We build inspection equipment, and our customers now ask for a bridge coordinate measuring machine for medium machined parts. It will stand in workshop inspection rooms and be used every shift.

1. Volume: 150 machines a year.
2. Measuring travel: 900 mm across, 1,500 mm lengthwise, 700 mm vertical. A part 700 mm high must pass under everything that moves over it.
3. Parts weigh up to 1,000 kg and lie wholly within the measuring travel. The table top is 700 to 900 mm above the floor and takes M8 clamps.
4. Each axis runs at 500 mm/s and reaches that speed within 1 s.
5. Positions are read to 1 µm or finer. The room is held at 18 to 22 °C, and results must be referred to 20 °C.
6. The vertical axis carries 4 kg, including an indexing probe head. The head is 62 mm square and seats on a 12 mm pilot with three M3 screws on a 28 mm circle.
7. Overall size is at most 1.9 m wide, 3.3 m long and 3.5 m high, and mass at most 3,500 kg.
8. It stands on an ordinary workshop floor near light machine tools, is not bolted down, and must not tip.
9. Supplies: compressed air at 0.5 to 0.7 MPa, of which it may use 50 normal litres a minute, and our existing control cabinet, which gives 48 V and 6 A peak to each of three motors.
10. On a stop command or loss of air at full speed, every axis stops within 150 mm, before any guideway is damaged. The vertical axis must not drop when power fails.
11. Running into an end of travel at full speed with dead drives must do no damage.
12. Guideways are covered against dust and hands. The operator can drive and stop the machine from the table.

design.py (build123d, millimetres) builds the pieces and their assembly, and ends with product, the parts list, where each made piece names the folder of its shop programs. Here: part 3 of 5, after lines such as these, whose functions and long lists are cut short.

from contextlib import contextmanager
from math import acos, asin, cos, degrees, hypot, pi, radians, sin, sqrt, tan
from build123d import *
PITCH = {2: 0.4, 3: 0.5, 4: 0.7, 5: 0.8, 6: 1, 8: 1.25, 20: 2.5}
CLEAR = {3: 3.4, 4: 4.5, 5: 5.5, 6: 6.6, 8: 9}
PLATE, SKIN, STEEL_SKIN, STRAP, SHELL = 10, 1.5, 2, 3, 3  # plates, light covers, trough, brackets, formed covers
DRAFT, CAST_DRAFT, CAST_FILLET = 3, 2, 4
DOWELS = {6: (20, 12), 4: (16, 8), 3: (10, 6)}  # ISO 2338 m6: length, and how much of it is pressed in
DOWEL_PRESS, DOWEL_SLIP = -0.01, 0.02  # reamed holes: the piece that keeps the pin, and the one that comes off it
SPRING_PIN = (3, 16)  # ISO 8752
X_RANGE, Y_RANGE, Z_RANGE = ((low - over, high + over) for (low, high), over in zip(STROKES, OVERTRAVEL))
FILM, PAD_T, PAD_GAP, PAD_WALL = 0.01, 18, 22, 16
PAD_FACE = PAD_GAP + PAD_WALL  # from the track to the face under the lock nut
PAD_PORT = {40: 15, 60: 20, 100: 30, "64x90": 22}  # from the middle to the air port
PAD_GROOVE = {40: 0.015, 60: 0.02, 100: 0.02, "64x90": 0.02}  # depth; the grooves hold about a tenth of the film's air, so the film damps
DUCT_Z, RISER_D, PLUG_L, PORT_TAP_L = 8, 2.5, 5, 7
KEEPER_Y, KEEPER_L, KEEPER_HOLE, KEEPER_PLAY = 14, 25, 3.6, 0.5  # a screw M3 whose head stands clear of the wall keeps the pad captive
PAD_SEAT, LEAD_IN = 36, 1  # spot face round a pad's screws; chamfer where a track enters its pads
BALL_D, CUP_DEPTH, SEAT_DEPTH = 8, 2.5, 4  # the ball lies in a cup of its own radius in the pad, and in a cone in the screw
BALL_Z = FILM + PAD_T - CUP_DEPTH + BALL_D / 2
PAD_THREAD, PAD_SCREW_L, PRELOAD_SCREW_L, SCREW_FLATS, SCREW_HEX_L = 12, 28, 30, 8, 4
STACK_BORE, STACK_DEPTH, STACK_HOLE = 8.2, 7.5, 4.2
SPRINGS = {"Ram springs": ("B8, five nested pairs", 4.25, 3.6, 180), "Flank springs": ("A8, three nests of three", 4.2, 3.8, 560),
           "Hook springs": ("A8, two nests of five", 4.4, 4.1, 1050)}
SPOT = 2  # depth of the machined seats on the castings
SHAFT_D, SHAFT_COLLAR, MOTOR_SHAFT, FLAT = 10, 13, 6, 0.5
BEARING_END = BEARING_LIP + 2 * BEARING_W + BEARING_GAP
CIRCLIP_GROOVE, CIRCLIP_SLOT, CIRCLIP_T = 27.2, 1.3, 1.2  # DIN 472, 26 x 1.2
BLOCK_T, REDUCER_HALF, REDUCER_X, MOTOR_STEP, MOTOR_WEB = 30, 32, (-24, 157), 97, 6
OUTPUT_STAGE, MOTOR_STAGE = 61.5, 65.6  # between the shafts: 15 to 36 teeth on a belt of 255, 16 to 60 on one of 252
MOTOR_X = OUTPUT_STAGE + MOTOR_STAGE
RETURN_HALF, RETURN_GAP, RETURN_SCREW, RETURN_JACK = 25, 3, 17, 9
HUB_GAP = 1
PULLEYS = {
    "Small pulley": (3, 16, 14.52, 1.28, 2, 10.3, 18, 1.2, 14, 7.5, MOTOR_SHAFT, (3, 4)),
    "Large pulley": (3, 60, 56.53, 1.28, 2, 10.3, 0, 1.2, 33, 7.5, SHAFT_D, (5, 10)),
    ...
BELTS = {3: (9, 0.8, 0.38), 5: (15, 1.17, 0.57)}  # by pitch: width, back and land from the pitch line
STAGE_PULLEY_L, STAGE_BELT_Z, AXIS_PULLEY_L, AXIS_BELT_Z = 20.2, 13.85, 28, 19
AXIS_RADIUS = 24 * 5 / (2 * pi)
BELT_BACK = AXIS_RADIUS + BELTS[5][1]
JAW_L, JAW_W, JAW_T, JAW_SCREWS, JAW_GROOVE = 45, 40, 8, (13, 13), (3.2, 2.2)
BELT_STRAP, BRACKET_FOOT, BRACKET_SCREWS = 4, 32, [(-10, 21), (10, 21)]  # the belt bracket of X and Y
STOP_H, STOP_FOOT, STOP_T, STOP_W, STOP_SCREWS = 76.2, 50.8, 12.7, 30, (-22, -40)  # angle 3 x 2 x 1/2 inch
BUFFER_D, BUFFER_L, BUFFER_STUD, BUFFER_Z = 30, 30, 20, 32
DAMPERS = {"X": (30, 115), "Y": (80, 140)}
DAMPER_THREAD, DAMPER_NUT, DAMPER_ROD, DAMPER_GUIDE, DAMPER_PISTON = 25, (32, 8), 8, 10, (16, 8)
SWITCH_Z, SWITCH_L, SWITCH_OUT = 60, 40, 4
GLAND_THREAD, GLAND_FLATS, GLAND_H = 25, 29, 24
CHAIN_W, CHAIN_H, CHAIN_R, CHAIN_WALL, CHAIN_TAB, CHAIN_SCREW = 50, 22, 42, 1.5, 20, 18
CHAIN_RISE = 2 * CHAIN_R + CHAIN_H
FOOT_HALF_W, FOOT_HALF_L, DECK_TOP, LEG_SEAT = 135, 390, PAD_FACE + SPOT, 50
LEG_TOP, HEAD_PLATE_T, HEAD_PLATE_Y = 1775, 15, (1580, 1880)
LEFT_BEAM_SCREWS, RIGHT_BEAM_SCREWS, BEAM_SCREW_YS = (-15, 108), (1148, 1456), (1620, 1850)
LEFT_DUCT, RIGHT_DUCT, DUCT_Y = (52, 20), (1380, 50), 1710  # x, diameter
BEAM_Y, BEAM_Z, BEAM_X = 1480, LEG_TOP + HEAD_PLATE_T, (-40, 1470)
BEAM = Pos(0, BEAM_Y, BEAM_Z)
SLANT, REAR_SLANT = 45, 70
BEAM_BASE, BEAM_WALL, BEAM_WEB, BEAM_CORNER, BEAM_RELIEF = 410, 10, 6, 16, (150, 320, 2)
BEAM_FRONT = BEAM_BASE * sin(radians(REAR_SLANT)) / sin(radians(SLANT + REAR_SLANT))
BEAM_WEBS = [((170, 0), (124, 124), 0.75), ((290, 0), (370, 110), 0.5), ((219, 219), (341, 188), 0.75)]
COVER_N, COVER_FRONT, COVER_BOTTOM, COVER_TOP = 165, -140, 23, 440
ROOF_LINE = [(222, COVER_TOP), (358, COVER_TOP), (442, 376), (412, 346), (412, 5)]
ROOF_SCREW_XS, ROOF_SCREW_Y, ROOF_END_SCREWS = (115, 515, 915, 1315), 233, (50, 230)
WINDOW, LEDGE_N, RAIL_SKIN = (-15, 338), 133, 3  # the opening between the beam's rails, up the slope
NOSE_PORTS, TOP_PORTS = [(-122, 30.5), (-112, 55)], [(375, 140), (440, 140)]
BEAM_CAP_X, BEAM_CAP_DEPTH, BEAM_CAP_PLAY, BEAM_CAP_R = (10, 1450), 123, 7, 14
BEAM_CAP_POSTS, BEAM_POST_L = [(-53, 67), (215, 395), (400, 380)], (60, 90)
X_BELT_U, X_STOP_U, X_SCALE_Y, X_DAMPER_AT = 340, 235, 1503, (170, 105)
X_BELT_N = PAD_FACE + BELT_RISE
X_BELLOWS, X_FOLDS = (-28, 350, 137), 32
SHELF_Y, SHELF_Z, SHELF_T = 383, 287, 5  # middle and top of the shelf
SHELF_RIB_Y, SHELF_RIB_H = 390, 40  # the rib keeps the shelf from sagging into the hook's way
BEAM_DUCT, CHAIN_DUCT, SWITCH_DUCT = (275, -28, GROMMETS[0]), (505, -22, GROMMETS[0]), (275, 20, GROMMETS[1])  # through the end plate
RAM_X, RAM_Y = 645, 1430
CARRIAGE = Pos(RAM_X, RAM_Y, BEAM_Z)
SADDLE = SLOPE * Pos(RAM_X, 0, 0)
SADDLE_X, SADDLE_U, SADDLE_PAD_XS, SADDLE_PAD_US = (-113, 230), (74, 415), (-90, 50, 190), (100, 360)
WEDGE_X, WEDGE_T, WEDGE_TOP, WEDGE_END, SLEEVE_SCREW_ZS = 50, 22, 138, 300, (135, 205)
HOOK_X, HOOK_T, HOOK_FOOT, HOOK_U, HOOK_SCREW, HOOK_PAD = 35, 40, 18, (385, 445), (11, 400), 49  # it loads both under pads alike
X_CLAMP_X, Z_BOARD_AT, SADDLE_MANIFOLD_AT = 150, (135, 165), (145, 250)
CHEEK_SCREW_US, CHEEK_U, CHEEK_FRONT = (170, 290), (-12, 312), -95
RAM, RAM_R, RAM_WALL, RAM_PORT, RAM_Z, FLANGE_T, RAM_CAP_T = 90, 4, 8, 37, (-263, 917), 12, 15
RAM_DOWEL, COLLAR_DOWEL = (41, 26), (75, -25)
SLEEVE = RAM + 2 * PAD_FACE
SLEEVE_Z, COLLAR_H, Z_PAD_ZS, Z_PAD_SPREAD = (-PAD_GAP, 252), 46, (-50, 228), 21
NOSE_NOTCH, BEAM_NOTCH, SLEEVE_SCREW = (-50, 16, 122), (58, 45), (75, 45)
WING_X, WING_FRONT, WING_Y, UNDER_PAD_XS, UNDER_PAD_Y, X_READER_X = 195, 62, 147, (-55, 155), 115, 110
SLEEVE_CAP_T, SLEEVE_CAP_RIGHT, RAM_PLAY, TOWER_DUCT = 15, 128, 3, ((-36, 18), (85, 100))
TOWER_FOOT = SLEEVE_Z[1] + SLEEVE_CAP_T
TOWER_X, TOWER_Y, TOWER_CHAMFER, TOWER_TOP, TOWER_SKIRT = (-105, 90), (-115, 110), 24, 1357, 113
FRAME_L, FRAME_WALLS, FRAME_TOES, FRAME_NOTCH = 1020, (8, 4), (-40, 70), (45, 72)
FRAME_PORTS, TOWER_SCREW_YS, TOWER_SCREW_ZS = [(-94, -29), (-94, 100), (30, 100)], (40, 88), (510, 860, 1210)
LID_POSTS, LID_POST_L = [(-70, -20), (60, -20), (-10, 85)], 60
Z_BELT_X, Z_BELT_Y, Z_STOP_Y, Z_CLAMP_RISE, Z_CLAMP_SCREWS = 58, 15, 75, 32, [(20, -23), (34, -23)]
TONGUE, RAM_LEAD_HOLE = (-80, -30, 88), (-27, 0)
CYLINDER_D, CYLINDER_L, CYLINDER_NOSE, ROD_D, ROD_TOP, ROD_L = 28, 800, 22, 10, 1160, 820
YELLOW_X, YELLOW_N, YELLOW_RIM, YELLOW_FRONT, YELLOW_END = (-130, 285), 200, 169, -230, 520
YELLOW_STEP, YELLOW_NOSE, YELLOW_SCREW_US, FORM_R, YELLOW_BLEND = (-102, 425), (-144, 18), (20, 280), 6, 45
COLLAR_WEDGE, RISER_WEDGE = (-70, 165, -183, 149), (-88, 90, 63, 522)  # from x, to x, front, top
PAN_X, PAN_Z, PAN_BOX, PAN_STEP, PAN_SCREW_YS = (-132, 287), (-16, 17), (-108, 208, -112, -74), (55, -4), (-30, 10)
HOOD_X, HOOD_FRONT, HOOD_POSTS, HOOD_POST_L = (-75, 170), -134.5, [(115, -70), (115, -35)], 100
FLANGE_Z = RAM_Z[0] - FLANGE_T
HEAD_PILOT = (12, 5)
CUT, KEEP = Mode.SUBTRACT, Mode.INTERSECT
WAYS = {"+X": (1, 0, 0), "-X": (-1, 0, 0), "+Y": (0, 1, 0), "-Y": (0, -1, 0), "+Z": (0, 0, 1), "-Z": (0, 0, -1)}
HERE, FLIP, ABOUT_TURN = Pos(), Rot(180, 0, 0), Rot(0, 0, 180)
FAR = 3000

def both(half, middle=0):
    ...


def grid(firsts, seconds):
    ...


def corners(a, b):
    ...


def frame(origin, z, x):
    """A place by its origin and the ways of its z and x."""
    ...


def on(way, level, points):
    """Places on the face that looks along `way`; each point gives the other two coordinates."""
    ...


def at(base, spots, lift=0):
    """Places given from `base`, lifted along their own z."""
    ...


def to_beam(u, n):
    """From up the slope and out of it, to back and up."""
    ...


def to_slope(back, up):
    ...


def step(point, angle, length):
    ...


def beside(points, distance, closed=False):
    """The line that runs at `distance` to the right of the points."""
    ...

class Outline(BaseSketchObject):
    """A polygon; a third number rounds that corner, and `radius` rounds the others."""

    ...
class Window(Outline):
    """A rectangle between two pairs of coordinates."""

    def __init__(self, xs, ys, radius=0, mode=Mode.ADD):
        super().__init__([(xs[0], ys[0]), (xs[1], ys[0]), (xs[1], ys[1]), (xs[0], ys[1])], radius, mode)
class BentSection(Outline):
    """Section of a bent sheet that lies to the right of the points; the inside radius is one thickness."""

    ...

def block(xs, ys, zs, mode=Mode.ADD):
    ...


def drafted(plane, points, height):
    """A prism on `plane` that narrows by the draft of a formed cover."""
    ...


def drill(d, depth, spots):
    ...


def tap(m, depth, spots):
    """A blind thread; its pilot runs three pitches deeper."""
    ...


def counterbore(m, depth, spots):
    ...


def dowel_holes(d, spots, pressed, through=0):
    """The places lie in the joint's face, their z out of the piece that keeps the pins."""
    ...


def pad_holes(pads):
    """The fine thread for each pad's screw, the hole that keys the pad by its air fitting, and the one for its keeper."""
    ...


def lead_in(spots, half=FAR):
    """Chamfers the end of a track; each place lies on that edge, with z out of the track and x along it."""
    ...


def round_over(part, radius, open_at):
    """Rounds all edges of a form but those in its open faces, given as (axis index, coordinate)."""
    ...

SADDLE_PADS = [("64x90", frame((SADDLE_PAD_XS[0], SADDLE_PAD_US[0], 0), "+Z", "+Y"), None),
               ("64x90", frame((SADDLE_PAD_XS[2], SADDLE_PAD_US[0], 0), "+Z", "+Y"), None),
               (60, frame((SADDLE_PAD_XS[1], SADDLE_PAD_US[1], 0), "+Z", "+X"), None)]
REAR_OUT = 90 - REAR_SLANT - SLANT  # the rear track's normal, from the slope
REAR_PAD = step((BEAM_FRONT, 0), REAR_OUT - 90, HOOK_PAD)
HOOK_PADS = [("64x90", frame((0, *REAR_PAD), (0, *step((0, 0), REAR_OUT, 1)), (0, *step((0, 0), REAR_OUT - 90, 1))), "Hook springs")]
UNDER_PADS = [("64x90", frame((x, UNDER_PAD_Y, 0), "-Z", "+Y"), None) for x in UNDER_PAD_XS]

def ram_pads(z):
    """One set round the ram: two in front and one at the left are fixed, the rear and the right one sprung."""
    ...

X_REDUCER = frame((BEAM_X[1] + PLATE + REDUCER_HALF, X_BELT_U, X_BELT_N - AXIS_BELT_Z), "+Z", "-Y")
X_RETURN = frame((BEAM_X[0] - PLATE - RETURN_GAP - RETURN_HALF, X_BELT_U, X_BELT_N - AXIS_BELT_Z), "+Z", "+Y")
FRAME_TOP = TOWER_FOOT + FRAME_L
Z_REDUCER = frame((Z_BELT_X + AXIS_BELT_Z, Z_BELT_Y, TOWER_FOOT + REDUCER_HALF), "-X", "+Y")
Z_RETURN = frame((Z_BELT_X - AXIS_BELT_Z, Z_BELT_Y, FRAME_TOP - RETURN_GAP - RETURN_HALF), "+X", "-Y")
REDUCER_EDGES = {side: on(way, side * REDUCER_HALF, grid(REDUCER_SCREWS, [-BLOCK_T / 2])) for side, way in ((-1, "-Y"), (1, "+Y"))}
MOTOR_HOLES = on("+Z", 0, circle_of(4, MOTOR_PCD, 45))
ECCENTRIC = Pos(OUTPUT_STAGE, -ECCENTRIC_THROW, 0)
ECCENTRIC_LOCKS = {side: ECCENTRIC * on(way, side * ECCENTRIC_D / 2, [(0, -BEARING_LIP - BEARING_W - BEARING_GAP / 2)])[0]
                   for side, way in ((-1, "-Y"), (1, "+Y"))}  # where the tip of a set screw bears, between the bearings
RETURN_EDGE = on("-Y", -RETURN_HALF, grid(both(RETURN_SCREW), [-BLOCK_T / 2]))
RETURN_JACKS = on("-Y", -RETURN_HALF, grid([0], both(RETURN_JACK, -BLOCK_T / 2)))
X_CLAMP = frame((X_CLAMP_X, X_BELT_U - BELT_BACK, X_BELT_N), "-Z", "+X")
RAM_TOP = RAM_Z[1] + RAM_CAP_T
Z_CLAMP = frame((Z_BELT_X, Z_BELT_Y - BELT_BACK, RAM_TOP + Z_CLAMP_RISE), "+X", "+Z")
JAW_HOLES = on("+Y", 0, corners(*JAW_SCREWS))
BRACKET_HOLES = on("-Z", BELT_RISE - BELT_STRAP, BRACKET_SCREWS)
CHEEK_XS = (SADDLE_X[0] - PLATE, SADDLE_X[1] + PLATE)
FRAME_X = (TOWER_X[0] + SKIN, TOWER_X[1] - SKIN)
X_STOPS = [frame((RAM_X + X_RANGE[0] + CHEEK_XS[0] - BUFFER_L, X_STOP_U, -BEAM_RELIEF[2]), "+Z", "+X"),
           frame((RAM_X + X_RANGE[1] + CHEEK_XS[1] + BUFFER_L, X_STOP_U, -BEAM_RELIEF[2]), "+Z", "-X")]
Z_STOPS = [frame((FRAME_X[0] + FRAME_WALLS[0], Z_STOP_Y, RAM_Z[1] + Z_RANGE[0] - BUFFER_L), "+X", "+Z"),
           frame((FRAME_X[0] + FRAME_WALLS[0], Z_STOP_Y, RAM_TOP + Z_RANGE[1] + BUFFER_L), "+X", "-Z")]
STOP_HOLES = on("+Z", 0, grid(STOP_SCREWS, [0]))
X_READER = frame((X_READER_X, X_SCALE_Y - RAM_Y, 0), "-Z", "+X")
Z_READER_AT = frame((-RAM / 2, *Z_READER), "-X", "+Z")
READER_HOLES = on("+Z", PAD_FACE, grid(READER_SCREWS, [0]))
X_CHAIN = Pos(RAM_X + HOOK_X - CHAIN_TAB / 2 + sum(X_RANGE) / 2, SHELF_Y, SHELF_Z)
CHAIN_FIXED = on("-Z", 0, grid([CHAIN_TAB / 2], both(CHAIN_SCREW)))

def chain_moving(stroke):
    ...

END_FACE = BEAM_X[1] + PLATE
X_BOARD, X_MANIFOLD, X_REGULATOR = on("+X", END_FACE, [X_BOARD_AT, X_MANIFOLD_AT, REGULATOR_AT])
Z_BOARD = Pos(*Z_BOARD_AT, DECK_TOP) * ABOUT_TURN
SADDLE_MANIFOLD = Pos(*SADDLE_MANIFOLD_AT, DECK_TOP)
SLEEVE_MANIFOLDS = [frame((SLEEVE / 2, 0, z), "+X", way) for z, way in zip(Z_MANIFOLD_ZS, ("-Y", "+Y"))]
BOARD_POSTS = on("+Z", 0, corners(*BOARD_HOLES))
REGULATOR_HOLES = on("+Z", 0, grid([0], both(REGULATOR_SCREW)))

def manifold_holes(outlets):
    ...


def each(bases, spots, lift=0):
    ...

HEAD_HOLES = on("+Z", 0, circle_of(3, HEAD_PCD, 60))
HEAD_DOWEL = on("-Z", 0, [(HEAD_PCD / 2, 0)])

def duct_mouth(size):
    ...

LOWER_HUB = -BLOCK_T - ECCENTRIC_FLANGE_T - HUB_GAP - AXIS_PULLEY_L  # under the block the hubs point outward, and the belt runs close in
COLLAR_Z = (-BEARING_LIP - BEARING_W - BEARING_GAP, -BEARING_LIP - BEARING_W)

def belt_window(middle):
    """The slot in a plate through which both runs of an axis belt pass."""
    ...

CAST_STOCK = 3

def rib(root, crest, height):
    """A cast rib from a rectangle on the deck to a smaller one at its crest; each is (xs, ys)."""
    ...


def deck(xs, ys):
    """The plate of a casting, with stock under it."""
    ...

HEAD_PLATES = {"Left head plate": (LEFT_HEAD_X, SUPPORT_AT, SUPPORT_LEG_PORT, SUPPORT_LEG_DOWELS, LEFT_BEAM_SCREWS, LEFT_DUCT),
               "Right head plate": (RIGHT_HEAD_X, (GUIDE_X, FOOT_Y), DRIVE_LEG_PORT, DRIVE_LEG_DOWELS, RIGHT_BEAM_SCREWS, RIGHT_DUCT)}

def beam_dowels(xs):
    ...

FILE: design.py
def make_head_plate(name):
    xs, (x0, y0), port, dowels, screws, (duct, d) = HEAD_PLATES[name]
    with BuildPart() as plate:  # about the middle of its leg
        with BuildSketch():
            Window([x - x0 for x in xs], [y - y0 for y in HEAD_PLATE_Y], 4)
        extrude(amount=HEAD_PLATE_T)
        counterbore(8, HEAD_PLATE_T, on("+Z", HEAD_PLATE_T, corners(*port)))
        drill(CLEAR[8], HEAD_PLATE_T, on("+Z", HEAD_PLATE_T, [(x - x0, y - y0) for x, y in grid(screws, BEAM_SCREW_YS)]))
        drill(d, HEAD_PLATE_T, [Pos(duct - x0, DUCT_Y - y0, HEAD_PLATE_T)])
        dowel_holes(6, on("+Z", 0, dowels), False, HEAD_PLATE_T)
        dowel_holes(6, at(Pos(-x0, -y0, -LEG_TOP), beam_dowels(screws)), True, HEAD_PLATE_T)
    return plate.part


# ================================================================ beam
BEAM_L = BEAM_X[1] - BEAM_X[0]
BEAM_TRIANGLE = [(0, 0), to_beam(BEAM_FRONT, 0), (BEAM_BASE, 0)]
BEAM_PORTS = [(round(a[0] + share * (b[0] - a[0])), round(a[1] + share * (b[1] - a[1]))) for a, b, share in BEAM_WEBS]
TO_SLOPE = Rot(SLANT, 0, 0)
NOSE_CORNER = (COVER_FRONT, COVER_FRONT + COVER_N * sqrt(2))
NOSE_FOOT = [(COVER_FRONT + 8, COVER_BOTTOM), (COVER_FRONT, COVER_BOTTOM + 8)]
TOP_CORNER = (COVER_TOP - COVER_N * sqrt(2), COVER_TOP)
TOP_RAIL_PORTS = [to_beam(*p) for p in TOP_PORTS]
SHELF_PORTS = grid([SHELF_RIB_Y], both(12, SHELF_Z - SHELF_RIB_H / 2))
ROOF_HOLES = on("+Z", COVER_TOP, grid(ROOF_SCREW_XS, [ROOF_SCREW_Y]))


BEAM_TRACKS = [frame((BEAM_X[0], y, 0), (0, *step((0, 0), angle, 1)), "+X") for y, angle in ((0, -90), (0, 90 + SLANT), (BEAM_BASE, 90 - REAR_SLANT))]


def beam_ends(points):
    return on("-X", BEAM_X[0], points) + on("+X", BEAM_X[1], points)


def make_beam():
    first, last, depth = BEAM_RELIEF
    apex = BEAM_TRIANGLE[1]
    rear = [step(apex, -REAR_SLANT, d) for d in (110, 280)]
    with BuildPart() as beam:
        with BuildSketch(Plane.YZ.offset(BEAM_X[0])):
            Outline([(BEAM_CORNER, 0, 2), (BEAM_CORNER, BEAM_CORNER, 2), (*apex, 8), (BEAM_BASE, 0, 8)])
            for a, b in ((to_beam(first, 0), to_beam(last, 0)), rear):  # the tracks stand proud of these fields
                (c, d), (e, f) = beside([a, b], depth), beside([a, b], -depth)
                Outline([c, d, f, e], depth * 0.9, mode=CUT)
            with BuildSketch(mode=CUT) as cells:
                Outline(beside(BEAM_TRIANGLE, BEAM_WALL, True))
                for a, b, _ in BEAM_WEBS:
                    Outline(beside([a, b], BEAM_WEB / 2) + beside([b, a], BEAM_WEB / 2), mode=CUT)
                with Locations(*BEAM_PORTS):
                    Circle(10, mode=CUT)
                fillet(cells.vertices(), 3)
            with Locations(*BEAM_PORTS):
                Circle(3.4, mode=CUT)
        extrude(amount=BEAM_L)
        lead_in(BEAM_TRACKS)
        drill(8, 22, beam_ends(BEAM_PORTS))
        dowel_holes(6, at(BEAM.inverse(), beam_dowels(LEFT_BEAM_SCREWS) + beam_dowels(RIGHT_BEAM_SCREWS)), False, BEAM_WALL)
        drill(8, BEAM_WALL, on("-Z", 0, grid(LEFT_BEAM_SCREWS + RIGHT_BEAM_SCREWS, [y - BEAM_Y for y in BEAM_SCREW_YS])))
        for x, d in (LEFT_DUCT, RIGHT_DUCT):
            drill(d, BEAM_WALL, on("-Z", 0, [(x, DUCT_Y - BEAM_Y)]))
        drill(5, BEAM_WALL - depth, at(TO_SLOPE, each(X_STOPS, STOP_HOLES)))
    return beam.part


def end_plate_blank(x):
    """What both end plates share; x is the left face."""
    roof = beside(ROOF_LINE, SKIN)
    with BuildSketch(Plane.YZ.offset(x)) as outline:
        Outline([*NOSE_FOOT, NOSE_CORNER, (TOP_CORNER[0] - SKIN, COVER_TOP - SKIN), *roof[1:-1], (roof[-1][0], 0),
                 (BEAM_CORNER, 0), (BEAM_CORNER, COVER_BOTTOM)], 2.5)
        with Locations(Pos(*to_beam(X_BELT_U, X_BELT_N)) * Rot(0, 0, SLANT)):
            belt_window((0, 0))
    extrude(outline.sketch, PLATE)
    drill(CLEAR[8], PLATE, on("-X", x, BEAM_PORTS))
    drill(CLEAR[5], PLATE, on("-X", x, NOSE_PORTS + TOP_RAIL_PORTS + SHELF_PORTS))
    drill(5, PLATE, on("-X", x, BEAM_CAP_POSTS))
    drill(DAMPER_THREAD, PLATE, on("-X", x, [to_beam(*X_DAMPER_AT)]))
    tap(4, 10, on("+Y", roof[-1][0], grid([x + PLATE / 2], ROOF_END_SCREWS)))


def make_left_end_plate():
    with BuildPart() as plate:
        end_plate_blank(BEAM_X[0] - PLATE)
        drill(CLEAR[6], PLATE, at(TO_SLOPE * X_RETURN, RETURN_EDGE, RETURN_GAP + PLATE))
        drill(6, PLATE, at(TO_SLOPE * X_RETURN, RETURN_JACKS, RETURN_GAP + PLATE))
    return plate.part


def make_right_end_plate():
    with BuildPart() as plate:
        end_plate_blank(BEAM_X[1])
        drill(CLEAR[6], PLATE, at(TO_SLOPE * X_REDUCER, REDUCER_EDGES[-1], PLATE))
        for u, n, d in (BEAM_DUCT, CHAIN_DUCT, SWITCH_DUCT):
            drill(d, PLATE, on("+X", END_FACE, [to_beam(u, n)]))
        drill(3, PLATE, at(TO_SLOPE * X_BOARD, BOARD_POSTS))
        drill(4, PLATE, at(TO_SLOPE, at(X_MANIFOLD, manifold_holes(3)) + at(X_REGULATOR, REGULATOR_HOLES)))
    return plate.part


def make_beam_rail(outside, hollow, ports):
    with BuildPart() as rail:
        with BuildSketch(Plane.YZ.offset(BEAM_X[0])):
            Outline(outside, 0.5)
            with BuildSketch(mode=CUT) as cell:
                Outline(hollow)
                with Locations(*ports):
                    Circle(5.5, mode=CUT)
                fillet(cell.vertices(), 0.8)
            with Locations(*ports):
                Circle((5 - PITCH[5]) / 2, mode=CUT)
        extrude(amount=BEAM_L)
        drill(5, 12, beam_ends(ports))
    return rail.part


def bellows_slot(mouth, floor):
    """Lip, slot and ledge of a rail, from the outside in."""
    lip, ledge = COVER_N - RAIL_SKIN, LEDGE_N + RAIL_SKIN
    return [to_beam(*p) for p in ((mouth, COVER_N), (mouth, lip), (floor, lip), (floor, ledge), (mouth, ledge), (mouth, LEDGE_N))]


def make_nose_rail():
    floor = X_BELLOWS[0] - 2
    slot = bellows_slot(WINDOW[0], floor)
    back, (knee_y, knee_z) = slot[-1][0], to_beam(floor - RAIL_SKIN, LEDGE_N)
    front, low = COVER_FRONT + RAIL_SKIN, COVER_BOTTOM + RAIL_SKIN
    hollow = [(front + 6, low), (front, low + 6), (front, knee_z + knee_y - front), (knee_y, knee_z),
              (back - RAIL_SKIN, slot[-1][1] - RAIL_SKIN), (back - RAIL_SKIN, low)]
    return make_beam_rail([*[(*p, 6) for p in NOSE_FOOT + [NOSE_CORNER]], *slot, (back, COVER_BOTTOM)], hollow, NOSE_PORTS)


def make_top_rail():
    floor, rebate, back, roof = X_BELLOWS[1] + 2, ROOF_LINE[0][0] - 0.5, ROOF_SCREW_Y + 12, COVER_TOP - SKIN
    lip, ledge = COVER_N - RAIL_SKIN, LEDGE_N + RAIL_SKIN
    outside = [*bellows_slot(WINDOW[1], floor), (back, back + LEDGE_N * sqrt(2)), (back, roof), (rebate, roof), (rebate, COVER_TOP), (*TOP_CORNER, 8)]
    hollow = [to_beam(floor + RAIL_SKIN, ledge), to_beam(floor + RAIL_SKIN, lip), *[(roof - 5 - n * sqrt(2), roof - 5) for n in (lip, ledge)]]
    with BuildPart() as rail:
        add(make_beam_rail(outside, hollow, TOP_RAIL_PORTS))
        drill(4, 5 + SKIN, ROOF_HOLES)
    return rail.part


ROOF_END_HOLES = on("+Y", ROOF_LINE[-1][0], grid((BEAM_X[0] - PLATE / 2, BEAM_X[1] + PLATE / 2), ROOF_END_SCREWS))


def make_roof():
    with BuildPart() as roof:
        with BuildSketch(Plane.YZ.offset(BEAM_X[0] - PLATE - 2)):
            BentSection(ROOF_LINE, SKIN)
        extrude(amount=BEAM_L + 2 * PLATE + 4)
        drill(CLEAR[4], SKIN, ROOF_HOLES + ROOF_END_HOLES)
    return roof.part


def make_chain_shelf():
    with BuildPart() as shelf:
        with BuildSketch(Plane.YZ.offset(BEAM_X[0])) as section:
            Window(both(CHAIN_W / 2, SHELF_Y), (SHELF_Z - SHELF_T, SHELF_Z))
            Window(both(PLATE / 2, SHELF_RIB_Y), (SHELF_Z - SHELF_RIB_H, SHELF_Z))
            fillet(section.vertices(), 1)
        extrude(amount=BEAM_X[1] - BEAM_X[0])
        tap(5, 12, beam_ends(SHELF_PORTS))
        drill(CLEAR[4], SHELF_T, at(X_CHAIN, CHAIN_FIXED, SHELF_T))
    return shelf.part


BEAM_CAP_LINE = [(COVER_FRONT, COVER_BOTTOM), NOSE_CORNER, TOP_CORNER, ROOF_LINE[1], (447, 372), (98, COVER_BOTTOM)]


def beam_cap_form(inset=0, skirt=0):
    """The right cap's outside, or the face `inset` under it; its rim is at x = 0."""
    with BuildPart() as form:
        rim = beside(BEAM_CAP_LINE, inset - BEAM_CAP_PLAY - skirt * tan(radians(DRAFT)), True)
        add(drafted(Plane.YZ.offset(-skirt), rim, BEAM_CAP_DEPTH - inset + skirt))
        round_over(form, BEAM_CAP_R - inset, [(0, -skirt)])
    return form.part


CAP_NOTCH, CAP_NOTCH_Y = 65, (8, 420)  # the beam passes through the cap's lower wall here


def make_right_beam_cap():
    with BuildPart() as cap:
        add(beam_cap_form())
        add(beam_cap_form(SHELL), mode=CUT)
        with BuildSketch(Plane.YZ):
            Outline([(CAP_NOTCH_Y[0], 0), (CAP_NOTCH_Y[0], 60), (CAP_NOTCH_Y[1] - 30, CAP_NOTCH_Y[1] - 56), (CAP_NOTCH_Y[1], CAP_NOTCH_Y[1] - 56), (CAP_NOTCH_Y[1], 0)])
        extrude(amount=CAP_NOTCH, mode=CUT)
        drill(CLEAR[5], SHELL, on("+X", BEAM_CAP_DEPTH, BEAM_CAP_POSTS))
    return cap.part


def make_left_beam_cap():
    with BuildPart() as cap:
        add(make_right_beam_cap())
        mirror(about=Plane.YZ, mode=Mode.REPLACE)
    return cap.part


SLEEVE_BACK = RAM_Y + SLEEVE / 2 - BEAM_Y  # the sleeve's rear face, from the beam's front edge
SADDLE_FROM_CARRIAGE = CARRIAGE.inverse() * SADDLE
SLEEVE_BOLTS = on("-Y", SLEEVE / 2, grid(both(WEDGE_X), SLEEVE_SCREW_ZS))
SLEEVE_DOWELS = on("-Y", SLEEVE / 2, grid(both(WEDGE_X), [sum(SLEEVE_SCREW_ZS) / 2]))
HOOK_BOLTS = on("+Z", PAD_FACE, grid(both(HOOK_SCREW[0], HOOK_X), [HOOK_SCREW[1]]))
CHEEK_BOLTS = grid(CHEEK_SCREW_US, [(PAD_GAP + DECK_TOP) / 2])


def saddle_casting():
    face = (SLEEVE_BACK - CAST_STOCK) * sqrt(2)
    with BuildPart() as casting:
        deck((SADDLE_X[0] - CAST_STOCK - 1, SADDLE_X[1] + CAST_STOCK + 1), SADDLE_U)
        for x in both(WEDGE_X):
            rib((both(WEDGE_T / 2 + 3.5, x), (face + DECK_TOP, WEDGE_END)), (both(WEDGE_T / 2, x), (face + WEDGE_TOP, face + WEDGE_TOP + 14)), WEDGE_TOP)
        fillet([e for e in casting.edges() if e.center().Z > DECK_TOP - 1 and abs(abs(e.center().X) - WEDGE_X) < WEDGE_T
                and SADDLE_U[0] + 3 < e.center().Y <= WEDGE_END + 1], CAST_FILLET)
    return casting.part


def saddle_seats():
    """Milled fields on the deck, for the hook and the belt bracket."""
    strand = X_BELT_U - BELT_BACK
    return [(both(HOOK_T / 2 + 8, HOOK_X), (HOOK_U[0] - 2, SADDLE_U[1] + 10)), (both(JAW_L / 2 + 4, X_CLAMP_X), (strand - BRACKET_FOOT - 4, strand + 4))]


def make_saddle():
    with BuildPart() as saddle:
        add(saddle_casting())
        block(SADDLE_X, both(FAR), (PAD_GAP, FAR), KEEP)
        split(bisect_by=Plane(origin=(0, *to_slope(SLEEVE_BACK, 0)), z_dir=(0, *to_slope(1, 0))))
        with BuildSketch(Plane.XY.offset(PAD_FACE)):
            for xs, us in saddle_seats():
                Window(xs, us, 6)
        extrude(amount=SPOT, mode=CUT)
        drill(PAD_SEAT, SPOT, [spot * Pos(0, 0, DECK_TOP) for _, spot, _ in SADDLE_PADS])
        pad_holes(SADDLE_PADS)
        drill(8, PAD_WALL, HOOK_BOLTS)
        drill(5, PAD_WALL, at(X_CLAMP, BRACKET_HOLES, -BELT_STRAP))
        drill(4, DECK_TOP, at(SADDLE_MANIFOLD, manifold_holes(6)))
        tap(3, 8, at(Z_BOARD, BOARD_POSTS))
        tap(8, 18, at(SADDLE_FROM_CARRIAGE.inverse(), SLEEVE_BOLTS))
        dowel_holes(6, at(SADDLE_FROM_CARRIAGE.inverse(), SLEEVE_DOWELS), True)
        tap(6, 14, on("-X", SADDLE_X[0], CHEEK_BOLTS) + on("+X", SADDLE_X[1], CHEEK_BOLTS))
    return saddle.part

def hook_outline():
    """It stands on the saddle and reaches over the beam's ridge to the rear track."""
    down, top, back = REAR_OUT - 90, PAD_FACE + HOOK_FOOT, HOOK_U[1] + HOOK_FOOT
    near, far = (step(REAR_PAD, REAR_OUT, d) for d in (PAD_GAP, PAD_FACE))
    inner, outer = (step(p, down, (u - p[0]) / cos(radians(down))) for p, u in ((near, HOOK_U[1]), (far, back)))
    return [(HOOK_U[0], PAD_FACE), (HOOK_U[0], top), (back, top), outer, step(far, down, 32), step(near, down, 32), (*inner, 10), (HOOK_U[1], PAD_FACE, 10)]


def make_hook():
    with BuildPart() as hook:
        with BuildSketch(Plane.YZ):
            Outline(hook_outline())
        extrude(amount=HOOK_T / 2, both=True)
        pad_holes(HOOK_PADS)
        drill(CLEAR[8], HOOK_FOOT, at(Pos(-HOOK_X, 0, 0), HOOK_BOLTS, HOOK_FOOT))
    return hook.part


def make_chain_arm():
    under, level = PAD_FACE + HOOK_FOOT, SHELF_Z + CHAIN_RISE
    with BuildPart() as arm:
        with BuildSketch(Plane.YZ.offset(HOOK_X)):
            BentSection([to_slope(SHELF_Y + CHAIN_W / 2 + 2, level), (level * sqrt(2) - under, under), (HOOK_U[0], under)], STRAP)
        extrude(amount=HOOK_T / 2 + 2, both=True)
        drill(CLEAR[8], STRAP, at(HERE, HOOK_BOLTS, HOOK_FOOT + STRAP))
        drill(CLEAR[4], STRAP, at(SADDLE.inverse() * BEAM * X_CHAIN, chain_moving(X_RANGE), STRAP))
    return arm.part


PAN_SEAT = PAN_Z[0] + SHELL
CHEEK_TOP = on("+Z", YELLOW_N - SHELL, grid([0], YELLOW_SCREW_US))
CHEEK_UNDER = at(TO_SLOPE.inverse(), on("-Z", PAN_SEAT, grid([0], [y + RAM_Y - BEAM_Y for y in PAN_SCREW_YS])))
CHEEK_MIDDLES = (CHEEK_XS[0] + PLATE / 2, CHEEK_XS[1] - PLATE / 2)


def make_cheek():
    low, high = CHEEK_U
    with BuildPart() as cheek:
        with BuildSketch(Plane.YZ):
            Outline([(high, PAD_GAP), (high, YELLOW_N - SHELL), (low, YELLOW_N - SHELL), (low, low - CHEEK_FRONT * sqrt(2)),
                     to_slope(CHEEK_FRONT, PAN_SEAT), to_slope(-22, PAN_SEAT), (PAD_GAP - 22 * sqrt(2), PAD_GAP)], 4)
        extrude(amount=PLATE / 2, both=True)
        drill(CLEAR[6], PLATE, on("+X", PLATE / 2, CHEEK_BOLTS))
        tap(4, 10, CHEEK_TOP + CHEEK_UNDER)
    return cheek.part


COLLAR_BOLTS = grid(both(SLEEVE_SCREW[0]), both(SLEEVE_SCREW[1]))
COLLAR_DOWELS = on("-Z", SLEEVE_Z[0], [(side * COLLAR_DOWEL[0], side * COLLAR_DOWEL[1]) for side in (-1, 1)])
SLEEVE_CAP_BOLTS = [p[::-1] for p in COLLAR_BOLTS]


def make_sleeve():
    low, high = SLEEVE_Z
    with BuildPart() as sleeve:
        with BuildSketch(Plane.XY.offset(low)):
            RectangleRounded(SLEEVE, SLEEVE, 4)
            RectangleRounded(RAM + 2 * PAD_GAP, RAM + 2 * PAD_GAP, 4, mode=CUT)
        extrude(amount=high - low)
        block(both(SLEEVE), (-SLEEVE, NOSE_NOTCH[0]), NOSE_NOTCH[1:], CUT)  # the nose rail runs through here
        block(both(SLEEVE), (BEAM_NOTCH[0], SLEEVE), (low, BEAM_NOTCH[1]), CUT)  # and the beam's edge here
        pad_holes(ram_pads(Z_PAD_ZS[1]))
        drill(CLEAR[8], PAD_WALL, at(HERE, SLEEVE_BOLTS, PAD_WALL))
        drill(15, PAD_WALL, at(HERE, SLEEVE_BOLTS, SLEEVE))  # the key reaches those screws through the front
        drill(CLEAR[3], PAD_WALL, at(Z_READER_AT, READER_HOLES))
        drill(4, PAD_WALL, each(SLEEVE_MANIFOLDS, manifold_holes(6)))
        tap(6, 13, on("-Z", low, COLLAR_BOLTS) + on("+Z", high, SLEEVE_CAP_BOLTS))
        dowel_holes(6, SLEEVE_DOWELS, False)
        dowel_holes(6, COLLAR_DOWELS, True)
    return sleeve.part


def make_collar():
    half, top = SLEEVE / 2, SLEEVE_Z[0]
    with BuildPart() as collar:
        with BuildSketch(Plane.XY.offset(top)):
            RectangleRounded(SLEEVE, SLEEVE, 4)
        extrude(amount=-COLLAR_H)
        with BuildSketch(Plane.XY.offset(top)):  # the wing reaches under the beam
            Outline([(-half, -half), (half, -half), (half, WING_FRONT, 10), (WING_X, WING_FRONT), (WING_X, WING_Y), (-half, WING_Y)], 4)
        extrude(amount=-PAD_WALL)
        with BuildSketch(Plane.XY.offset(top)):
            RectangleRounded(RAM + 2 * PAD_GAP, RAM + 2 * PAD_GAP, 10)
        extrude(amount=-COLLAR_H, mode=CUT)
        pad_holes(ram_pads(Z_PAD_ZS[0]) + UNDER_PADS)
        counterbore(6, COLLAR_H, on("-Z", top - COLLAR_H, COLLAR_BOLTS))
        drill(CLEAR[3], PAD_WALL, at(X_READER, READER_HOLES))
        dowel_holes(6, COLLAR_DOWELS, False)
    return collar.part


def make_sleeve_cap():
    with BuildPart() as cap:
        with BuildSketch(Plane.XY.offset(SLEEVE_Z[1])):
            Window((FRAME_X[0] + 0.5, SLEEVE_CAP_RIGHT), (-SLEEVE / 2, TOWER_Y[1]), 6)
            RectangleRounded(RAM + 2 * RAM_PLAY, RAM + 2 * RAM_PLAY, 5, mode=CUT)
            Window(*TOWER_DUCT, 7, mode=CUT)
        extrude(amount=SLEEVE_CAP_T)
        drill(CLEAR[6], SLEEVE_CAP_T, on("+Z", TOWER_FOOT, SLEEVE_CAP_BOLTS + FRAME_PORTS))
        drill(CLEAR[6], SLEEVE_CAP_T, at(Z_REDUCER, REDUCER_EDGES[1], SLEEVE_CAP_T))
        drill(5, SLEEVE_CAP_T, on("+Z", TOWER_FOOT, HOOD_POSTS))
    return cap.part


TOWER_HOLES = [spot for way, x, y in zip(("-X", "+X"), TOWER_X, TOWER_SCREW_YS) for spot in on(way, x, grid([y], TOWER_SCREW_ZS))]


def make_tower_frame():
    (left, right), (thick, thin), back = FRAME_X, FRAME_WALLS, TOWER_Y[1]
    with BuildPart() as mast:
        with BuildSketch(Plane.XY.offset(TOWER_FOOT)) as section:
            Outline([(left, FRAME_TOES[0]), (left, back), (right, back), (right, FRAME_TOES[1]), (right - thin, FRAME_TOES[1]),
                     (right - thin, back - thin), (left + thick, back - thin), (left + thick, FRAME_TOES[0])])
            with Locations(*FRAME_PORTS):
                Circle(7.5)
            fillet(section.vertices(), 1)
            with Locations(*FRAME_PORTS):
                Circle((6 - PITCH[6]) / 2, mode=CUT)
        extrude(amount=FRAME_L)
        with BuildSketch(Plane.XZ):  # for the reducer
            Window((FRAME_NOTCH[0], FAR), (0, TOWER_FOOT + FRAME_NOTCH[1]), 9)
        extrude(amount=FAR, both=True, mode=CUT)
        drill(6, 20, on("-Z", TOWER_FOOT, FRAME_PORTS) + on("+Z", FRAME_TOP, FRAME_PORTS))
        drill(5, thick, each(Z_STOPS, STOP_HOLES))
        drill(4, thick + SKIN, TOWER_HOLES)
    return mast.part


def make_top_plate():
    top = FRAME_TOP + PLATE
    with BuildPart() as plate:
        with BuildSketch(Plane.XY.offset(FRAME_TOP)):
            Window((FRAME_X[0] + 0.5, FRAME_X[1] - 0.5), (FRAME_TOES[0] - 5, TOWER_Y[1]), 5)
        extrude(amount=PLATE)
        drill(CLEAR[6], PLATE, on("+Z", top, FRAME_PORTS + [(0, 0)]) + at(Z_RETURN, RETURN_EDGE, RETURN_GAP + PLATE))
        drill(6, PLATE, at(Z_RETURN, RETURN_JACKS, RETURN_GAP + PLATE))
        drill(5, PLATE, on("+Z", top, LID_POSTS))
    return plate.part


def tower_plan(grow=0):
    (left, right), (front, back), c = TOWER_X, TOWER_Y, TOWER_CHAMFER
    return beside([(right, back), (right, front + c), (right - c, front), (left + c, front), (left, front + c), (left, back)], -grow)


HOOD_Z = (COLLAR_WEDGE[3] + 2, TOWER_FOOT + HOOD_POST_L + SKIN)


def make_tower_cover():
    with BuildPart() as cover:
        with BuildSketch(Plane.XY.offset(TOWER_SKIRT)):
            BentSection(tower_plan(), SKIN)
        extrude(amount=TOWER_TOP - TOWER_SKIRT)
        with BuildSketch(Plane.XZ):  # the hood hides these steps
            Window((TOWER_X[0] + TOWER_CHAMFER + 3, FAR), (0, HOOD_Z[0]))
            Window((TOWER_X[1] - TOWER_CHAMFER - 6, FAR), (0, HOOD_Z[1] - 28))
        extrude(amount=FAR, both=True, mode=CUT)
        with BuildSketch(Plane.YZ):  # the left wall follows the slope, just under the yellow cover
            Outline([(-85, TOWER_SKIRT), step((-85, TOWER_SKIRT), SLANT, 300), (FAR, 0)])
        extrude(amount=-FAR, mode=CUT)
        drill(CLEAR[4], SKIN, TOWER_HOLES)
    return cover.part


def make_tower_lid():
    with BuildPart() as lid:
        with BuildSketch():
            Outline(tower_plan(), 3)
        extrude(amount=SKIN)
        drill(CLEAR[5], SKIN, on("+Z", SKIN, LID_POSTS))
    return lid.part


def slope_back(z, n):
    """From the ram's axis back to where the height z meets the plane n of the slope."""
    return z - n * sqrt(2) + BEAM_Y - RAM_Y


def make_hood():
    (left, right), (low, top), bend, n = HOOD_X, HOOD_Z, 2 * SKIN, YELLOW_N + 2.5
    around = tower_plan(SKIN)
    tail = slope_back(top - bend, n) - 4
    with BuildPart() as hood:
        with BuildSketch(Plane.XY.offset(low)):
            BentSection([(right, tail), (right, HOOD_FRONT), (left, HOOD_FRONT), (left, around[2][1])], SKIN)
        extrude(amount=top - bend - low)
        with BuildSketch(Plane.YZ):
            Outline([(slope_back(low, n), low), (slope_back(top, n), top), (FAR, low)])
        extrude(amount=FAR, mode=CUT)
        with BuildSketch(Plane.YZ.offset(left + bend)):
            BentSection([(HOOD_FRONT, top - 10), (HOOD_FRONT, top), (around[2][1], top)], SKIN)
        extrude(amount=right - left - 2 * bend)
        with BuildSketch(Plane.XY.offset(top)):  # the top runs back beside the tower
            Outline([around[2], around[1], (around[0][0], tail), (right, tail), (right, around[2][1])])
        extrude(amount=-SKIN)
        drill(CLEAR[5], SKIN, on("+Z", top, HOOD_POSTS))
    return hood.part


def in_hood_seam(point):
    """Where the hood's top meets its side walls."""
    over_walls = point.Z - (HOOD_Z[1] - 2 * SKIN)
    return abs(over_walls) < 0.01 or (over_walls > 0 and point.Y < TOWER_Y[0] - 2 * SKIN)


YELLOW_SKIRT = to_slope(*YELLOW_NOSE)[1] - 1
YELLOW_PLAN = [(YELLOW_X[0], -400), (YELLOW_X[0], YELLOW_STEP[1]), YELLOW_STEP, (YELLOW_STEP[0], YELLOW_END),
               (YELLOW_X[1], YELLOW_END), (YELLOW_X[1], -400)]


def yellow_wedge(x0, x1, front, top, inset):
    """A wedge on the cover's slope with an upright front; it is drawn on into the cover."""
    (u, n), lean, sunk = to_slope(front, top), tan(radians(DRAFT)), 25
    rise = n - YELLOW_N
    fall = min(rise, YELLOW_END - 24 - u) / rise
    with BuildPart() as wedge:
        with BuildSketch(Plane.YZ):
            Outline(beside([(u - rise - sunk, YELLOW_N - sunk), (u, n), (u + (rise + sunk) * fall, YELLOW_N - sunk)], inset, True))
        extrude(amount=FAR, both=True)
        with BuildSketch(Plane.XZ):
            Outline([(x + side * (inset + h * lean), YELLOW_N + h) for x, side, h in ((x0, 1, -YELLOW_N), (x0, 1, YELLOW_N), (x1, -1, YELLOW_N), (x1, -1, -YELLOW_N))])
        extrude(amount=FAR, both=True, mode=KEEP)
        round_over(wedge, FORM_R - inset, [(2, YELLOW_N - sunk + inset)])
        block(both(FAR), both(FAR), (YELLOW_N - inset, FAR), KEEP)
    return wedge.part


def yellow_form(inset=0, rim=YELLOW_SKIRT):
    """The carriage cover's outside, or the face `inset` under it; it is drawn out of the slope."""
    top, shrink = YELLOW_N - inset, inset + (rim - YELLOW_N) * tan(radians(DRAFT))
    plan = beside(YELLOW_PLAN, shrink, True)
    plan[2] += (2 * FORM_R + shrink,)
    with BuildPart() as form:
        add(drafted(Plane.XY.offset(rim), plan, top - rim))
        split(bisect_by=Plane(origin=(0, *to_slope(YELLOW_FRONT + inset, 0)), z_dir=(0, *to_slope(1, 0))))
        nose = fillet(form.edges().group_by(Axis.Z)[-1].sort_by(Axis.Y)[0], YELLOW_BLEND - inset).faces().filter_by(GeomType.CYLINDER)
        blend = nose.sort_by(Axis.Y)[0].edges().filter_by(Axis.X)
        edges = form.edges().sort_by_distance((*YELLOW_STEP, (rim + top) / 2))[2:]  # the step's nook is round already
        fillet([e for e in edges if e.center().Z > rim + 1 and e not in blend], FORM_R - inset)
        for wedge in (COLLAR_WEDGE, RISER_WEDGE):
            add(yellow_wedge(*wedge, inset))
        slope = form.faces().filter_by(Plane.XY).sort_by(Axis.Z)[-1]
        fillet([e for foot in slope.inner_wires() for e in foot.edges()], FORM_R - 2 + inset)
    return form.part


# The tower comes up through the opening; the hood hides its right part
YELLOW_OPENING = [(-107, -9), (-86, -39), (-77, -39), (-77, -12), (146, -12), (146, 289), (-107, 289)]
YELLOW_HOLES = [Pos(x, 0, SHELL) * spot for x in CHEEK_MIDDLES for spot in CHEEK_TOP]


def make_yellow_cover():
    back, low = YELLOW_NOSE
    with BuildPart() as cover:
        add(yellow_form())
        add(yellow_form(SHELL), mode=CUT)
        with BuildSketch(Plane.YZ):
            Outline([to_slope(-FAR, low), to_slope(back, low), (back * sqrt(2) + YELLOW_RIM, YELLOW_RIM), (FAR, YELLOW_RIM), (FAR, FAR)])
        extrude(amount=FAR, both=True, mode=KEEP)
        with BuildSketch():
            Outline(YELLOW_OPENING, 4.5)
        extrude(amount=FAR, mode=CUT)
        drill(CLEAR[4], SHELL, YELLOW_HOLES)
    return cover.part


def pan_form(inset=0, skirt=0):
    """The pan's outside, or the face `inset` under it; `skirt` lengthens it at the rim and at its open rear."""
    (floor, rim), (left, right, front, deep), back = PAN_Z, PAN_BOX, 2 * WING_Y
    tray = (PAN_X, YELLOW_FRONT + BEAM_Y - RAM_Y, rim + skirt, floor + inset, inset - skirt * tan(radians(DRAFT)), back + 20)
    well = ((left, right), front, floor + inset, deep + inset, inset, back)
    with BuildPart() as form:
        for (x0, x1), y, top, bottom, shrink, end in (tray, well):
            with BuildPart() as level:
                add(drafted(Plane.XY.offset(top).reverse(), beside([(x0, -end), (x0, -y), (x1, -y), (x1, -end)], shrink, True), top - bottom))
                round_over(level, FORM_R - 1 - inset, [(2, top)])
        step_face = form.faces().filter_by(Plane.XY).sort_by(Axis.Z)[1]
        fillet(step_face.inner_wires()[0].edges(), FORM_R - 2 + inset)
        block(both(FAR), (-FAR, WING_Y + skirt), both(FAR), KEEP)
    return form.part


PAN_HOLES = on("-Z", PAN_Z[0], grid(CHEEK_MIDDLES, PAN_SCREW_YS))


def make_pan():
    with BuildPart() as pan:
        add(pan_form())
        add(pan_form(SHELL), mode=CUT)
        block(both(FAR), (PAN_STEP[0], FAR), (PAN_STEP[1], FAR), CUT)  # under the beam
        with BuildSketch():
            RectangleRounded(RAM + 2 * RAM_PLAY, RAM + 2 * RAM_PLAY, 5)
        extrude(amount=-FAR, mode=CUT)
        drill(CLEAR[4], SHELL, PAN_HOLES)
    return pan.part


# ================================================================ ram
RAM_PORTS = corners(RAM_PORT, RAM_PORT)
RAM_DOWELS = on("+Z", FLANGE_T, [(side * RAM_DOWEL[0], side * RAM_DOWEL[1]) for side in (-1, 1)])
RAM_TRACKS = [Rot(0, 0, turn) * frame((RAM / 2, 0, RAM_Z[0]), "+X", "+Z") for turn in range(0, 360, 90)]


def make_ram():
    with BuildPart() as ram:
        with BuildSketch(Plane.XY.offset(RAM_Z[0])):
            RectangleRounded(RAM, RAM, RAM_R)
            with BuildSketch(mode=CUT) as hollow:
                Rectangle(RAM - 2 * RAM_WALL, RAM - 2 * RAM_WALL)
                with Locations(*RAM_PORTS):
                    Circle(6, mode=CUT)
                fillet(hollow.vertices(), 1)
            with Locations(*RAM_PORTS):
                Circle((5 - PITCH[5]) / 2, mode=CUT)
        extrude(amount=RAM_Z[1] - RAM_Z[0])
        lead_in(RAM_TRACKS)
        drill(5, 15, on("-Z", RAM_Z[0], RAM_PORTS) + on("+Z", RAM_Z[1], RAM_PORTS))
        dowel_holes(4, at(Pos(0, 0, FLANGE_Z), RAM_DOWELS), False)
    return ram.part


def make_ram_flange():
    with BuildPart() as flange:
        with BuildSketch():
            RectangleRounded(RAM, RAM, RAM_R)
        extrude(amount=FLANGE_T)
        counterbore(5, FLANGE_T, on("-Z", 0, RAM_PORTS))
        drill(CLEAR[3], FLANGE_T, at(HERE, HEAD_HOLES, FLANGE_T))
        drill(HEAD_PILOT[0] + DOWEL_SLIP, FLANGE_T, [FLIP])  # the head's pilot, with its lead
        dowel_holes(3, HEAD_DOWEL, True, FLANGE_T)
        dowel_holes(4, RAM_DOWELS, True, FLANGE_T)
    return flange.part


def make_ram_cap():
    half, (left, right, back) = RAM / 2, TONGUE
    with BuildPart() as cap:
        with BuildSketch(Plane.XY.offset(RAM_Z[1])):  # the tongue meets the buffers
            Outline([(-half, -half), (half, -half), (half, half), (right, half, 8), (right, back), (left, back), (left, half + 5), (-half, half - 30, 8)], RAM_R)
        extrude(amount=RAM_CAP_T)
        drill(CYLINDER_NOSE, RAM_CAP_T, [Pos(0, 0, RAM_TOP)])
        drill(CLEAR[5], RAM_CAP_T, on("+Z", RAM_TOP, RAM_PORTS))
        drill(5, RAM_CAP_T, on("+Z", RAM_TOP, Z_CLAMP_SCREWS))
        drill(GLAND_THREAD, RAM_CAP_T, on("+Z", RAM_TOP, [RAM_LEAD_HOLE]))
    return cap.part


def make_ram_bracket():
    belt = Z_BELT_Y - BELT_BACK
    with BuildPart() as bracket:
        with BuildSketch(Plane.YZ.offset(Z_BELT_X + JAW_W / 2)):
            BentSection([(belt, RAM_TOP + Z_CLAMP_RISE + JAW_L / 2), (belt, RAM_TOP), (-32, RAM_TOP)], STRAP)
        extrude(amount=Z_CLAMP_SCREWS[0][0] - 7 - Z_BELT_X - JAW_W / 2)
        drill(CLEAR[4], STRAP, at(Z_CLAMP, JAW_HOLES, STRAP))
        drill(CLEAR[5], STRAP, on("+Z", RAM_TOP + STRAP, Z_CLAMP_SCREWS))
    return bracket.part


# ================================================================ copies, bodies and the order of assembly
places, bodies, steps = {}, {"frame": []}, [[]]
joins, joints, couples, stops, followers, slings, drives = [], [], [], [], [], [], []
fine_threads, sprung = {}, {name: [] for name in SPRINGS}


def xyz(spot, point=(0, 0, 0)):
    return [round(v, 3) + 0 for v in (spot * Pos(*point)).position]


def way_of(spot, way="+Z"):
    return tuple(round(v, 5) + 0 for v in (spot * Pos(*WAYS.get(way, way))).position - spot.position)


def put(body, piece, spots, way="+Z", travel=80, with_last=False, **words):
    """Lists copies of a piece and fits them from `way`, which is in each copy's own frame."""
    names, by_way = [], {}
    for spot in spots if isinstance(spots, list) else [spots]:
        places.setdefault(piece, []).append(spot)
        names.append(f"{piece}-{len(places[piece])}")
        by_way.setdefault(way_of(spot, way), []).append(names[-1])
    bodies.setdefault(body, []).extend(names)
    if with_last:
        steps[-1][-1]["put"] += names
    else:
        steps[-1] += [{"put": group, **(words or {"from": list(key), "travel": travel})} for key, group in by_way.items()]
    return names if isinstance(spots, list) else names[0]


@contextmanager
def aside(name, way, travel):
    """What is put inside is built on the bench, and then fitted as one."""
    steps.append([])
    yield
    group = steps.pop()
    steps[-1] += [{"group": name, "steps": group}, {"put": ["@" + name], "from": list(WAYS.get(way, way)), "travel": travel}]


def screws(body, size, spots, kind="Screw"):
    return put(body, f"{kind} {size}", spots, travel=int(size.split("x")[1]) + 10)


def buttons(body, size, spots):
    return screws(body, size, spots, "Button screw")


def thread(male, m, spot, length, pitch=None):
    """A thread that runs from the place down its z."""
    return {"male": male, "d": m, "pitch": pitch or PITCH[m], "from": xyz(spot), "to": xyz(spot, (0, 0, -length))}


def fit_dowels(body, d, spots, keeper):
    joins.extend([pin, keeper, "press"] for pin in put(body, f"Dowel {d}", at(HERE, spots, -DOWELS[d][1]), travel=25))


def fit_pin_pair(body, spots, keeper):
    """A round dowel sets the place, and a diamond pin the angle: it is pressed in with its lands across the line between the two."""
    first, second = at(HERE, spots, -DOWELS[6][1])
    clocked = frame(second.position, way_of(second), tuple(first.position - second.position))
    joins.extend([put(body, piece, spot, travel=25), keeper, "press"] for piece, spot in (("Dowel 6", first), ("Diamond pin", clocked)))


def fit_pads(body, host, base, pads, way=None):
    """Each pad gets its jet and plug on the bench, is keyed by its air fitting, and hangs on its keeper until the track is in."""
    fine_threads[host] = fine_threads.get(host, []) + [
        t for t in (thread(False, PAD_THREAD, spot * Pos(0, 0, PAD_FACE), PAD_WALL, 1) for _, spot, _ in pads) if t not in fine_threads.get(host, [])]
    for size, spot, springs in pads:
        track = base * spot
        face = track * Pos(0, 0, FILM)
        with aside(f"pad {len(places.get('Jet', [])) + 1}", way_of(base, way) if way else way_of(track, "-Z"), 90):
            pad = put(body, f"Pad {size}", face)
            joins.append([put(body, "Jet", face * Pos(0, 0, PAD_GROOVE[size]), "-Z", 10), pad, "glue"])
            screws(body, f"M5x{PLUG_L}", at(face, [duct_mouth(size)], -0.5), "Set screw")  # with thread sealant
        put(body, "Air fitting", face * Pos(PAD_PORT[size], 0, PAD_T), travel=40)
        buttons(body, f"M3x{KEEPER_L}", [track * Pos(0, KEEPER_Y, PAD_FACE + KEEPER_PLAY)])
        if springs:
            sprung[springs].append((body, track))
        else:
            put(body, "Ball", track * Pos(0, 0, BALL_Z), travel=40)
            put(body, "Pad screw", track * Pos(0, 0, BALL_Z + BALL_D / sqrt(2) - SEAT_DEPTH), travel=40)
            put(body, "Lock nut", track * Pos(0, 0, PAD_FACE), travel=30)


def preload(springs):
    """Once the track lies between its pads and the air is on: ball and discs, held in the screw by grease, and the lock nut."""
    stack = BALL_Z + sqrt(BALL_D ** 2 - STACK_HOLE ** 2) / 2
    for body, track in sprung[springs]:
        behind_tower = way_of(track) == WAYS["+Y"] and track.position.Z > BEAM_Z
        way = {"path": [[0, 60, 0], [0, 0, TOWER_TOP]]} if behind_tower else {"travel": 100}
        put(body, "Ball", track * Pos(0, 0, BALL_Z), **way)
        put(body, springs, track * Pos(0, 0, stack), **way)
        put(body, "Preload screw", track * Pos(0, 0, stack + SPRINGS[springs][2] - STACK_DEPTH), **way)
        put(body, "Lock nut", track * Pos(0, 0, PAD_FACE), **way)


def hinge(name, body, spot, **words):
    joints.append({"name": name, "type": "hinge", "on": body, "moves": name, "at": xyz(spot), "axis": way_of(spot), **words})


def fit_shaft(name, body, piece, spot, housing):
    """A shaft with its two bearings pressed on slides into the block from below, wet with retaining compound; a circlip shuts the seat."""
    with aside(name + " shaft", way_of(spot, "-Z"), 100):
        shaft = put(name, piece, spot)
        for z, way in ((COLLAR_Z[1], "+Z"), (-BEARING_END, "-Z")):
            joins.append([put(name, "Bearing inner ring", spot * Pos(0, 0, z), way, 60), shaft, "press"])
            joins.append([put(body, "Bearing outer ring", spot * Pos(0, 0, z), with_last=True), housing, "glue"])
    put(body, "Circlip", spot * Pos(0, 0, -BEARING_END - CIRCLIP_T), "-Z", 40)
    hinge(name, body, spot)


def fit_pulley(name, piece, shaft, below=False):
    *_, hub_l, bore, screw = PULLEYS[piece]
    spot = shaft * Pos(0, 0, LOWER_HUB if below else HUB_GAP)
    pulley = put(name, piece, spot, "-Z" if below else "+Z", 45)
    if screw:
        screws(name, "M%dx%d" % screw, at(spot, on("+Y", bore / 2 - FLAT + screw[1], [(0, hub_l / 2)])), "Set screw")
    else:
        joins.append([put(name, "Spring pin", spot * on("+Y", SPRING_PIN[1] / 2, [(0, hub_l / 2)])[0], travel=20), pulley, "press"])
    return pulley


def build_reducer(axis, body, spot, motor, free_edge):
    """Motor and two belt stages, 9:1; gives the copy of the axis pulley. The eccentric is set first, then the motor."""
    output, middle, rotor = (f"{axis} {name}" for name in ("output", "middle", "rotor"))
    second, third = spot * Pos(OUTPUT_STAGE, 0, 0), spot * Pos(MOTOR_X, 0, 0)
    fit_shaft(output, body, "Output shaft", spot, put(body, "Reducer block", spot))
    fit_shaft(middle, body, "Middle shaft", second, put(body, "Eccentric", spot * ECCENTRIC, "-Z", 45))
    between = [fit_pulley(middle, "Middle pulley", second, True), fit_pulley(output, "Output pulley", spot, True)]
    belt = put(body, "Output belt", spot * Pos(0, 0, LOWER_HUB + AXIS_BELT_Z - HUB_GAP), in_place="threaded")
    couples.append({"follows": middle, "drive": output, "between": between, "belt": belt})
    screws(body, "M6x10", at(spot, [ECCENTRIC_LOCKS[free_edge]], 10), "Set screw")
    case = put(body, motor, third * Pos(0, 0, -MOTOR_WEB) * Rot(0, 0, 90), "-Z", 60)
    armature = put(rotor, motor + " armature", third * Pos(0, 0, -MOTOR_WEB), with_last=True)
    screws(body, "M4x12", at(third, MOTOR_HOLES))
    hinge(rotor, body, third)
    between = [fit_pulley(rotor, "Small pulley", third), fit_pulley(middle, "Large pulley", second)]
    belt = put(body, "Stage belt", second * Pos(0, 0, HUB_GAP + STAGE_BELT_Z), in_place="threaded")
    couples.append({"follows": rotor, "drive": middle, "between": between, "belt": belt})
    # 0.35 N m rated, and twice that at the amplifier's limit; 9:1 at 90 per cent, on a pulley of 19.1 radius.
    # At that limit the stage belt pulls 92 N and the output belt 209 N; they are set to 50 and 115 N a run.
    drives.append({"joint": axis, "by": [case, armature], "rated": 148, "peak": 295, "speed": 500, "brake": motor == "Brake motor"})
    return fit_pulley(output, "Axis pulley", spot)


def fit_return(axis, body, spot):
    """The return pulley's block hangs on two screws; two jack screws lock it where the belt is tight."""
    with aside(axis + " return block", way_of(spot, "+Y"), 80):
        fit_shaft(axis + " return", body, "Return shaft", spot, put(body, "Return block", spot))
        pulley = fit_pulley(axis + " return", "Axis pulley", spot)
    screws(body, "M6x25", at(spot, RETURN_EDGE, RETURN_GAP + PLATE))
    screws(body, "M6x16", at(spot, RETURN_JACKS, 16), "Set screw")
    return pulley


belt_centres, belt_cords = {}, []


def fit_jaw(slider, clamp, strap=BELT_STRAP):
    put(slider, "Belt jaw", clamp, "-Y", 15)
    screws(slider, "M4x12", at(clamp, JAW_HOLES, strap))


def fit_belt(axis, body, slider, reducer, far, clamp, pulleys):
    """The axis belt is looped through the plates and over both pulleys; its cords pull the slider's clamp."""
    start, end = (spot * Pos(0, 0, AXIS_BELT_Z) for spot in (reducer, far))
    run = end.position - start.position
    belt_centres[axis] = round(run.length, 3)
    belt = put(body, axis + " belt", frame(start.position, way_of(start), tuple(run)), in_place="threaded")
    outward, along = Vector(way_of(clamp, "+Y")), Vector(WAYS["+" + axis])
    turn = Vector(way_of(start)).cross(outward).dot(along)
    couples.append({"follows": axis + " output", "drive": axis, "cable": True, "ratio": round(turn * degrees(1 / AXIS_RADIUS), 4)})
    couples.append({"follows": axis + " return", "drive": axis + " output", "between": pulleys[::-1], "belt": belt})
    way, grip = list(-run.normalized()), xyz(clamp, (0, -BELTS[5][1], 0))
    belt_cords.append({"d": 0.6, "finish": "black rubber", "through": [
        [slider, grip, way], [axis + " output", [round(v, 3) for v in start.position + outward * AXIS_RADIUS], way]]})


def fit_stop(axis, body, spot, end, target):
    put(body, "Stop bracket", spot * ABOUT_TURN)
    screws(body, "M5x20", at(spot, STOP_HOLES, STOP_T))
    buffer = put(body, "Buffer", at(spot, on("+X", 0, [(0, BUFFER_Z)]))[0], travel=30)
    switch = at(spot, on("+X", 0, [(0, SWITCH_Z)]))[0]
    put(body, "Limit switch", switch, "-Z", 20)
    put(body, "Lock nut", switch * Pos(0, 0, -STOP_T) * FLIP, travel=25)
    stops.append({"joint": axis, "at": end, "between": [target, buffer]})


def fit_damper(axis, body, nose, nut, target):
    """The moving member drives the rod in, and the damper's own spring brings it back; gives the copy of its tube."""
    name, stroke = f"{axis} damper {len(places.get(axis + ' damper', [])) + 1}", DAMPERS[axis][0]
    tube = put(body, axis + " damper", nose, travel=150)
    plunger = put(name, axis + " damper rod", nose, with_last=True)
    put(body, "Damper nut", nut, travel=120)
    joints.append({"name": name, "type": "slide", "on": body, "moves": name, "at": xyz(nose), "axis": way_of(nose, "-Z"), "range": [0, stroke]})
    stops.extend({"joint": name, "at": end, "between": [plunger, tube]} for end in (0, stroke))
    followers.append({"joint": name, "between": [plunger, target], "toward": -1})
    return tube


def fit_magnet(axis, slider, stop, end, target):
    """It faces the stop's switch from the moving member, and stays clear of it when the buffer is pressed right in."""
    spot = Pos(Vector(WAYS["+" + axis]) * -end) * stop * on("-X", BUFFER_L, [(0, SWITCH_Z)])[0]
    joins.append([put(slider, axis + " magnet", spot, travel=15), target, "glue"])


def fit_sensor(body, spot, seat, way="+Z", travel=20):
    joins.append([put(body, "Scale sensor", spot, way, travel), seat, "glue"])
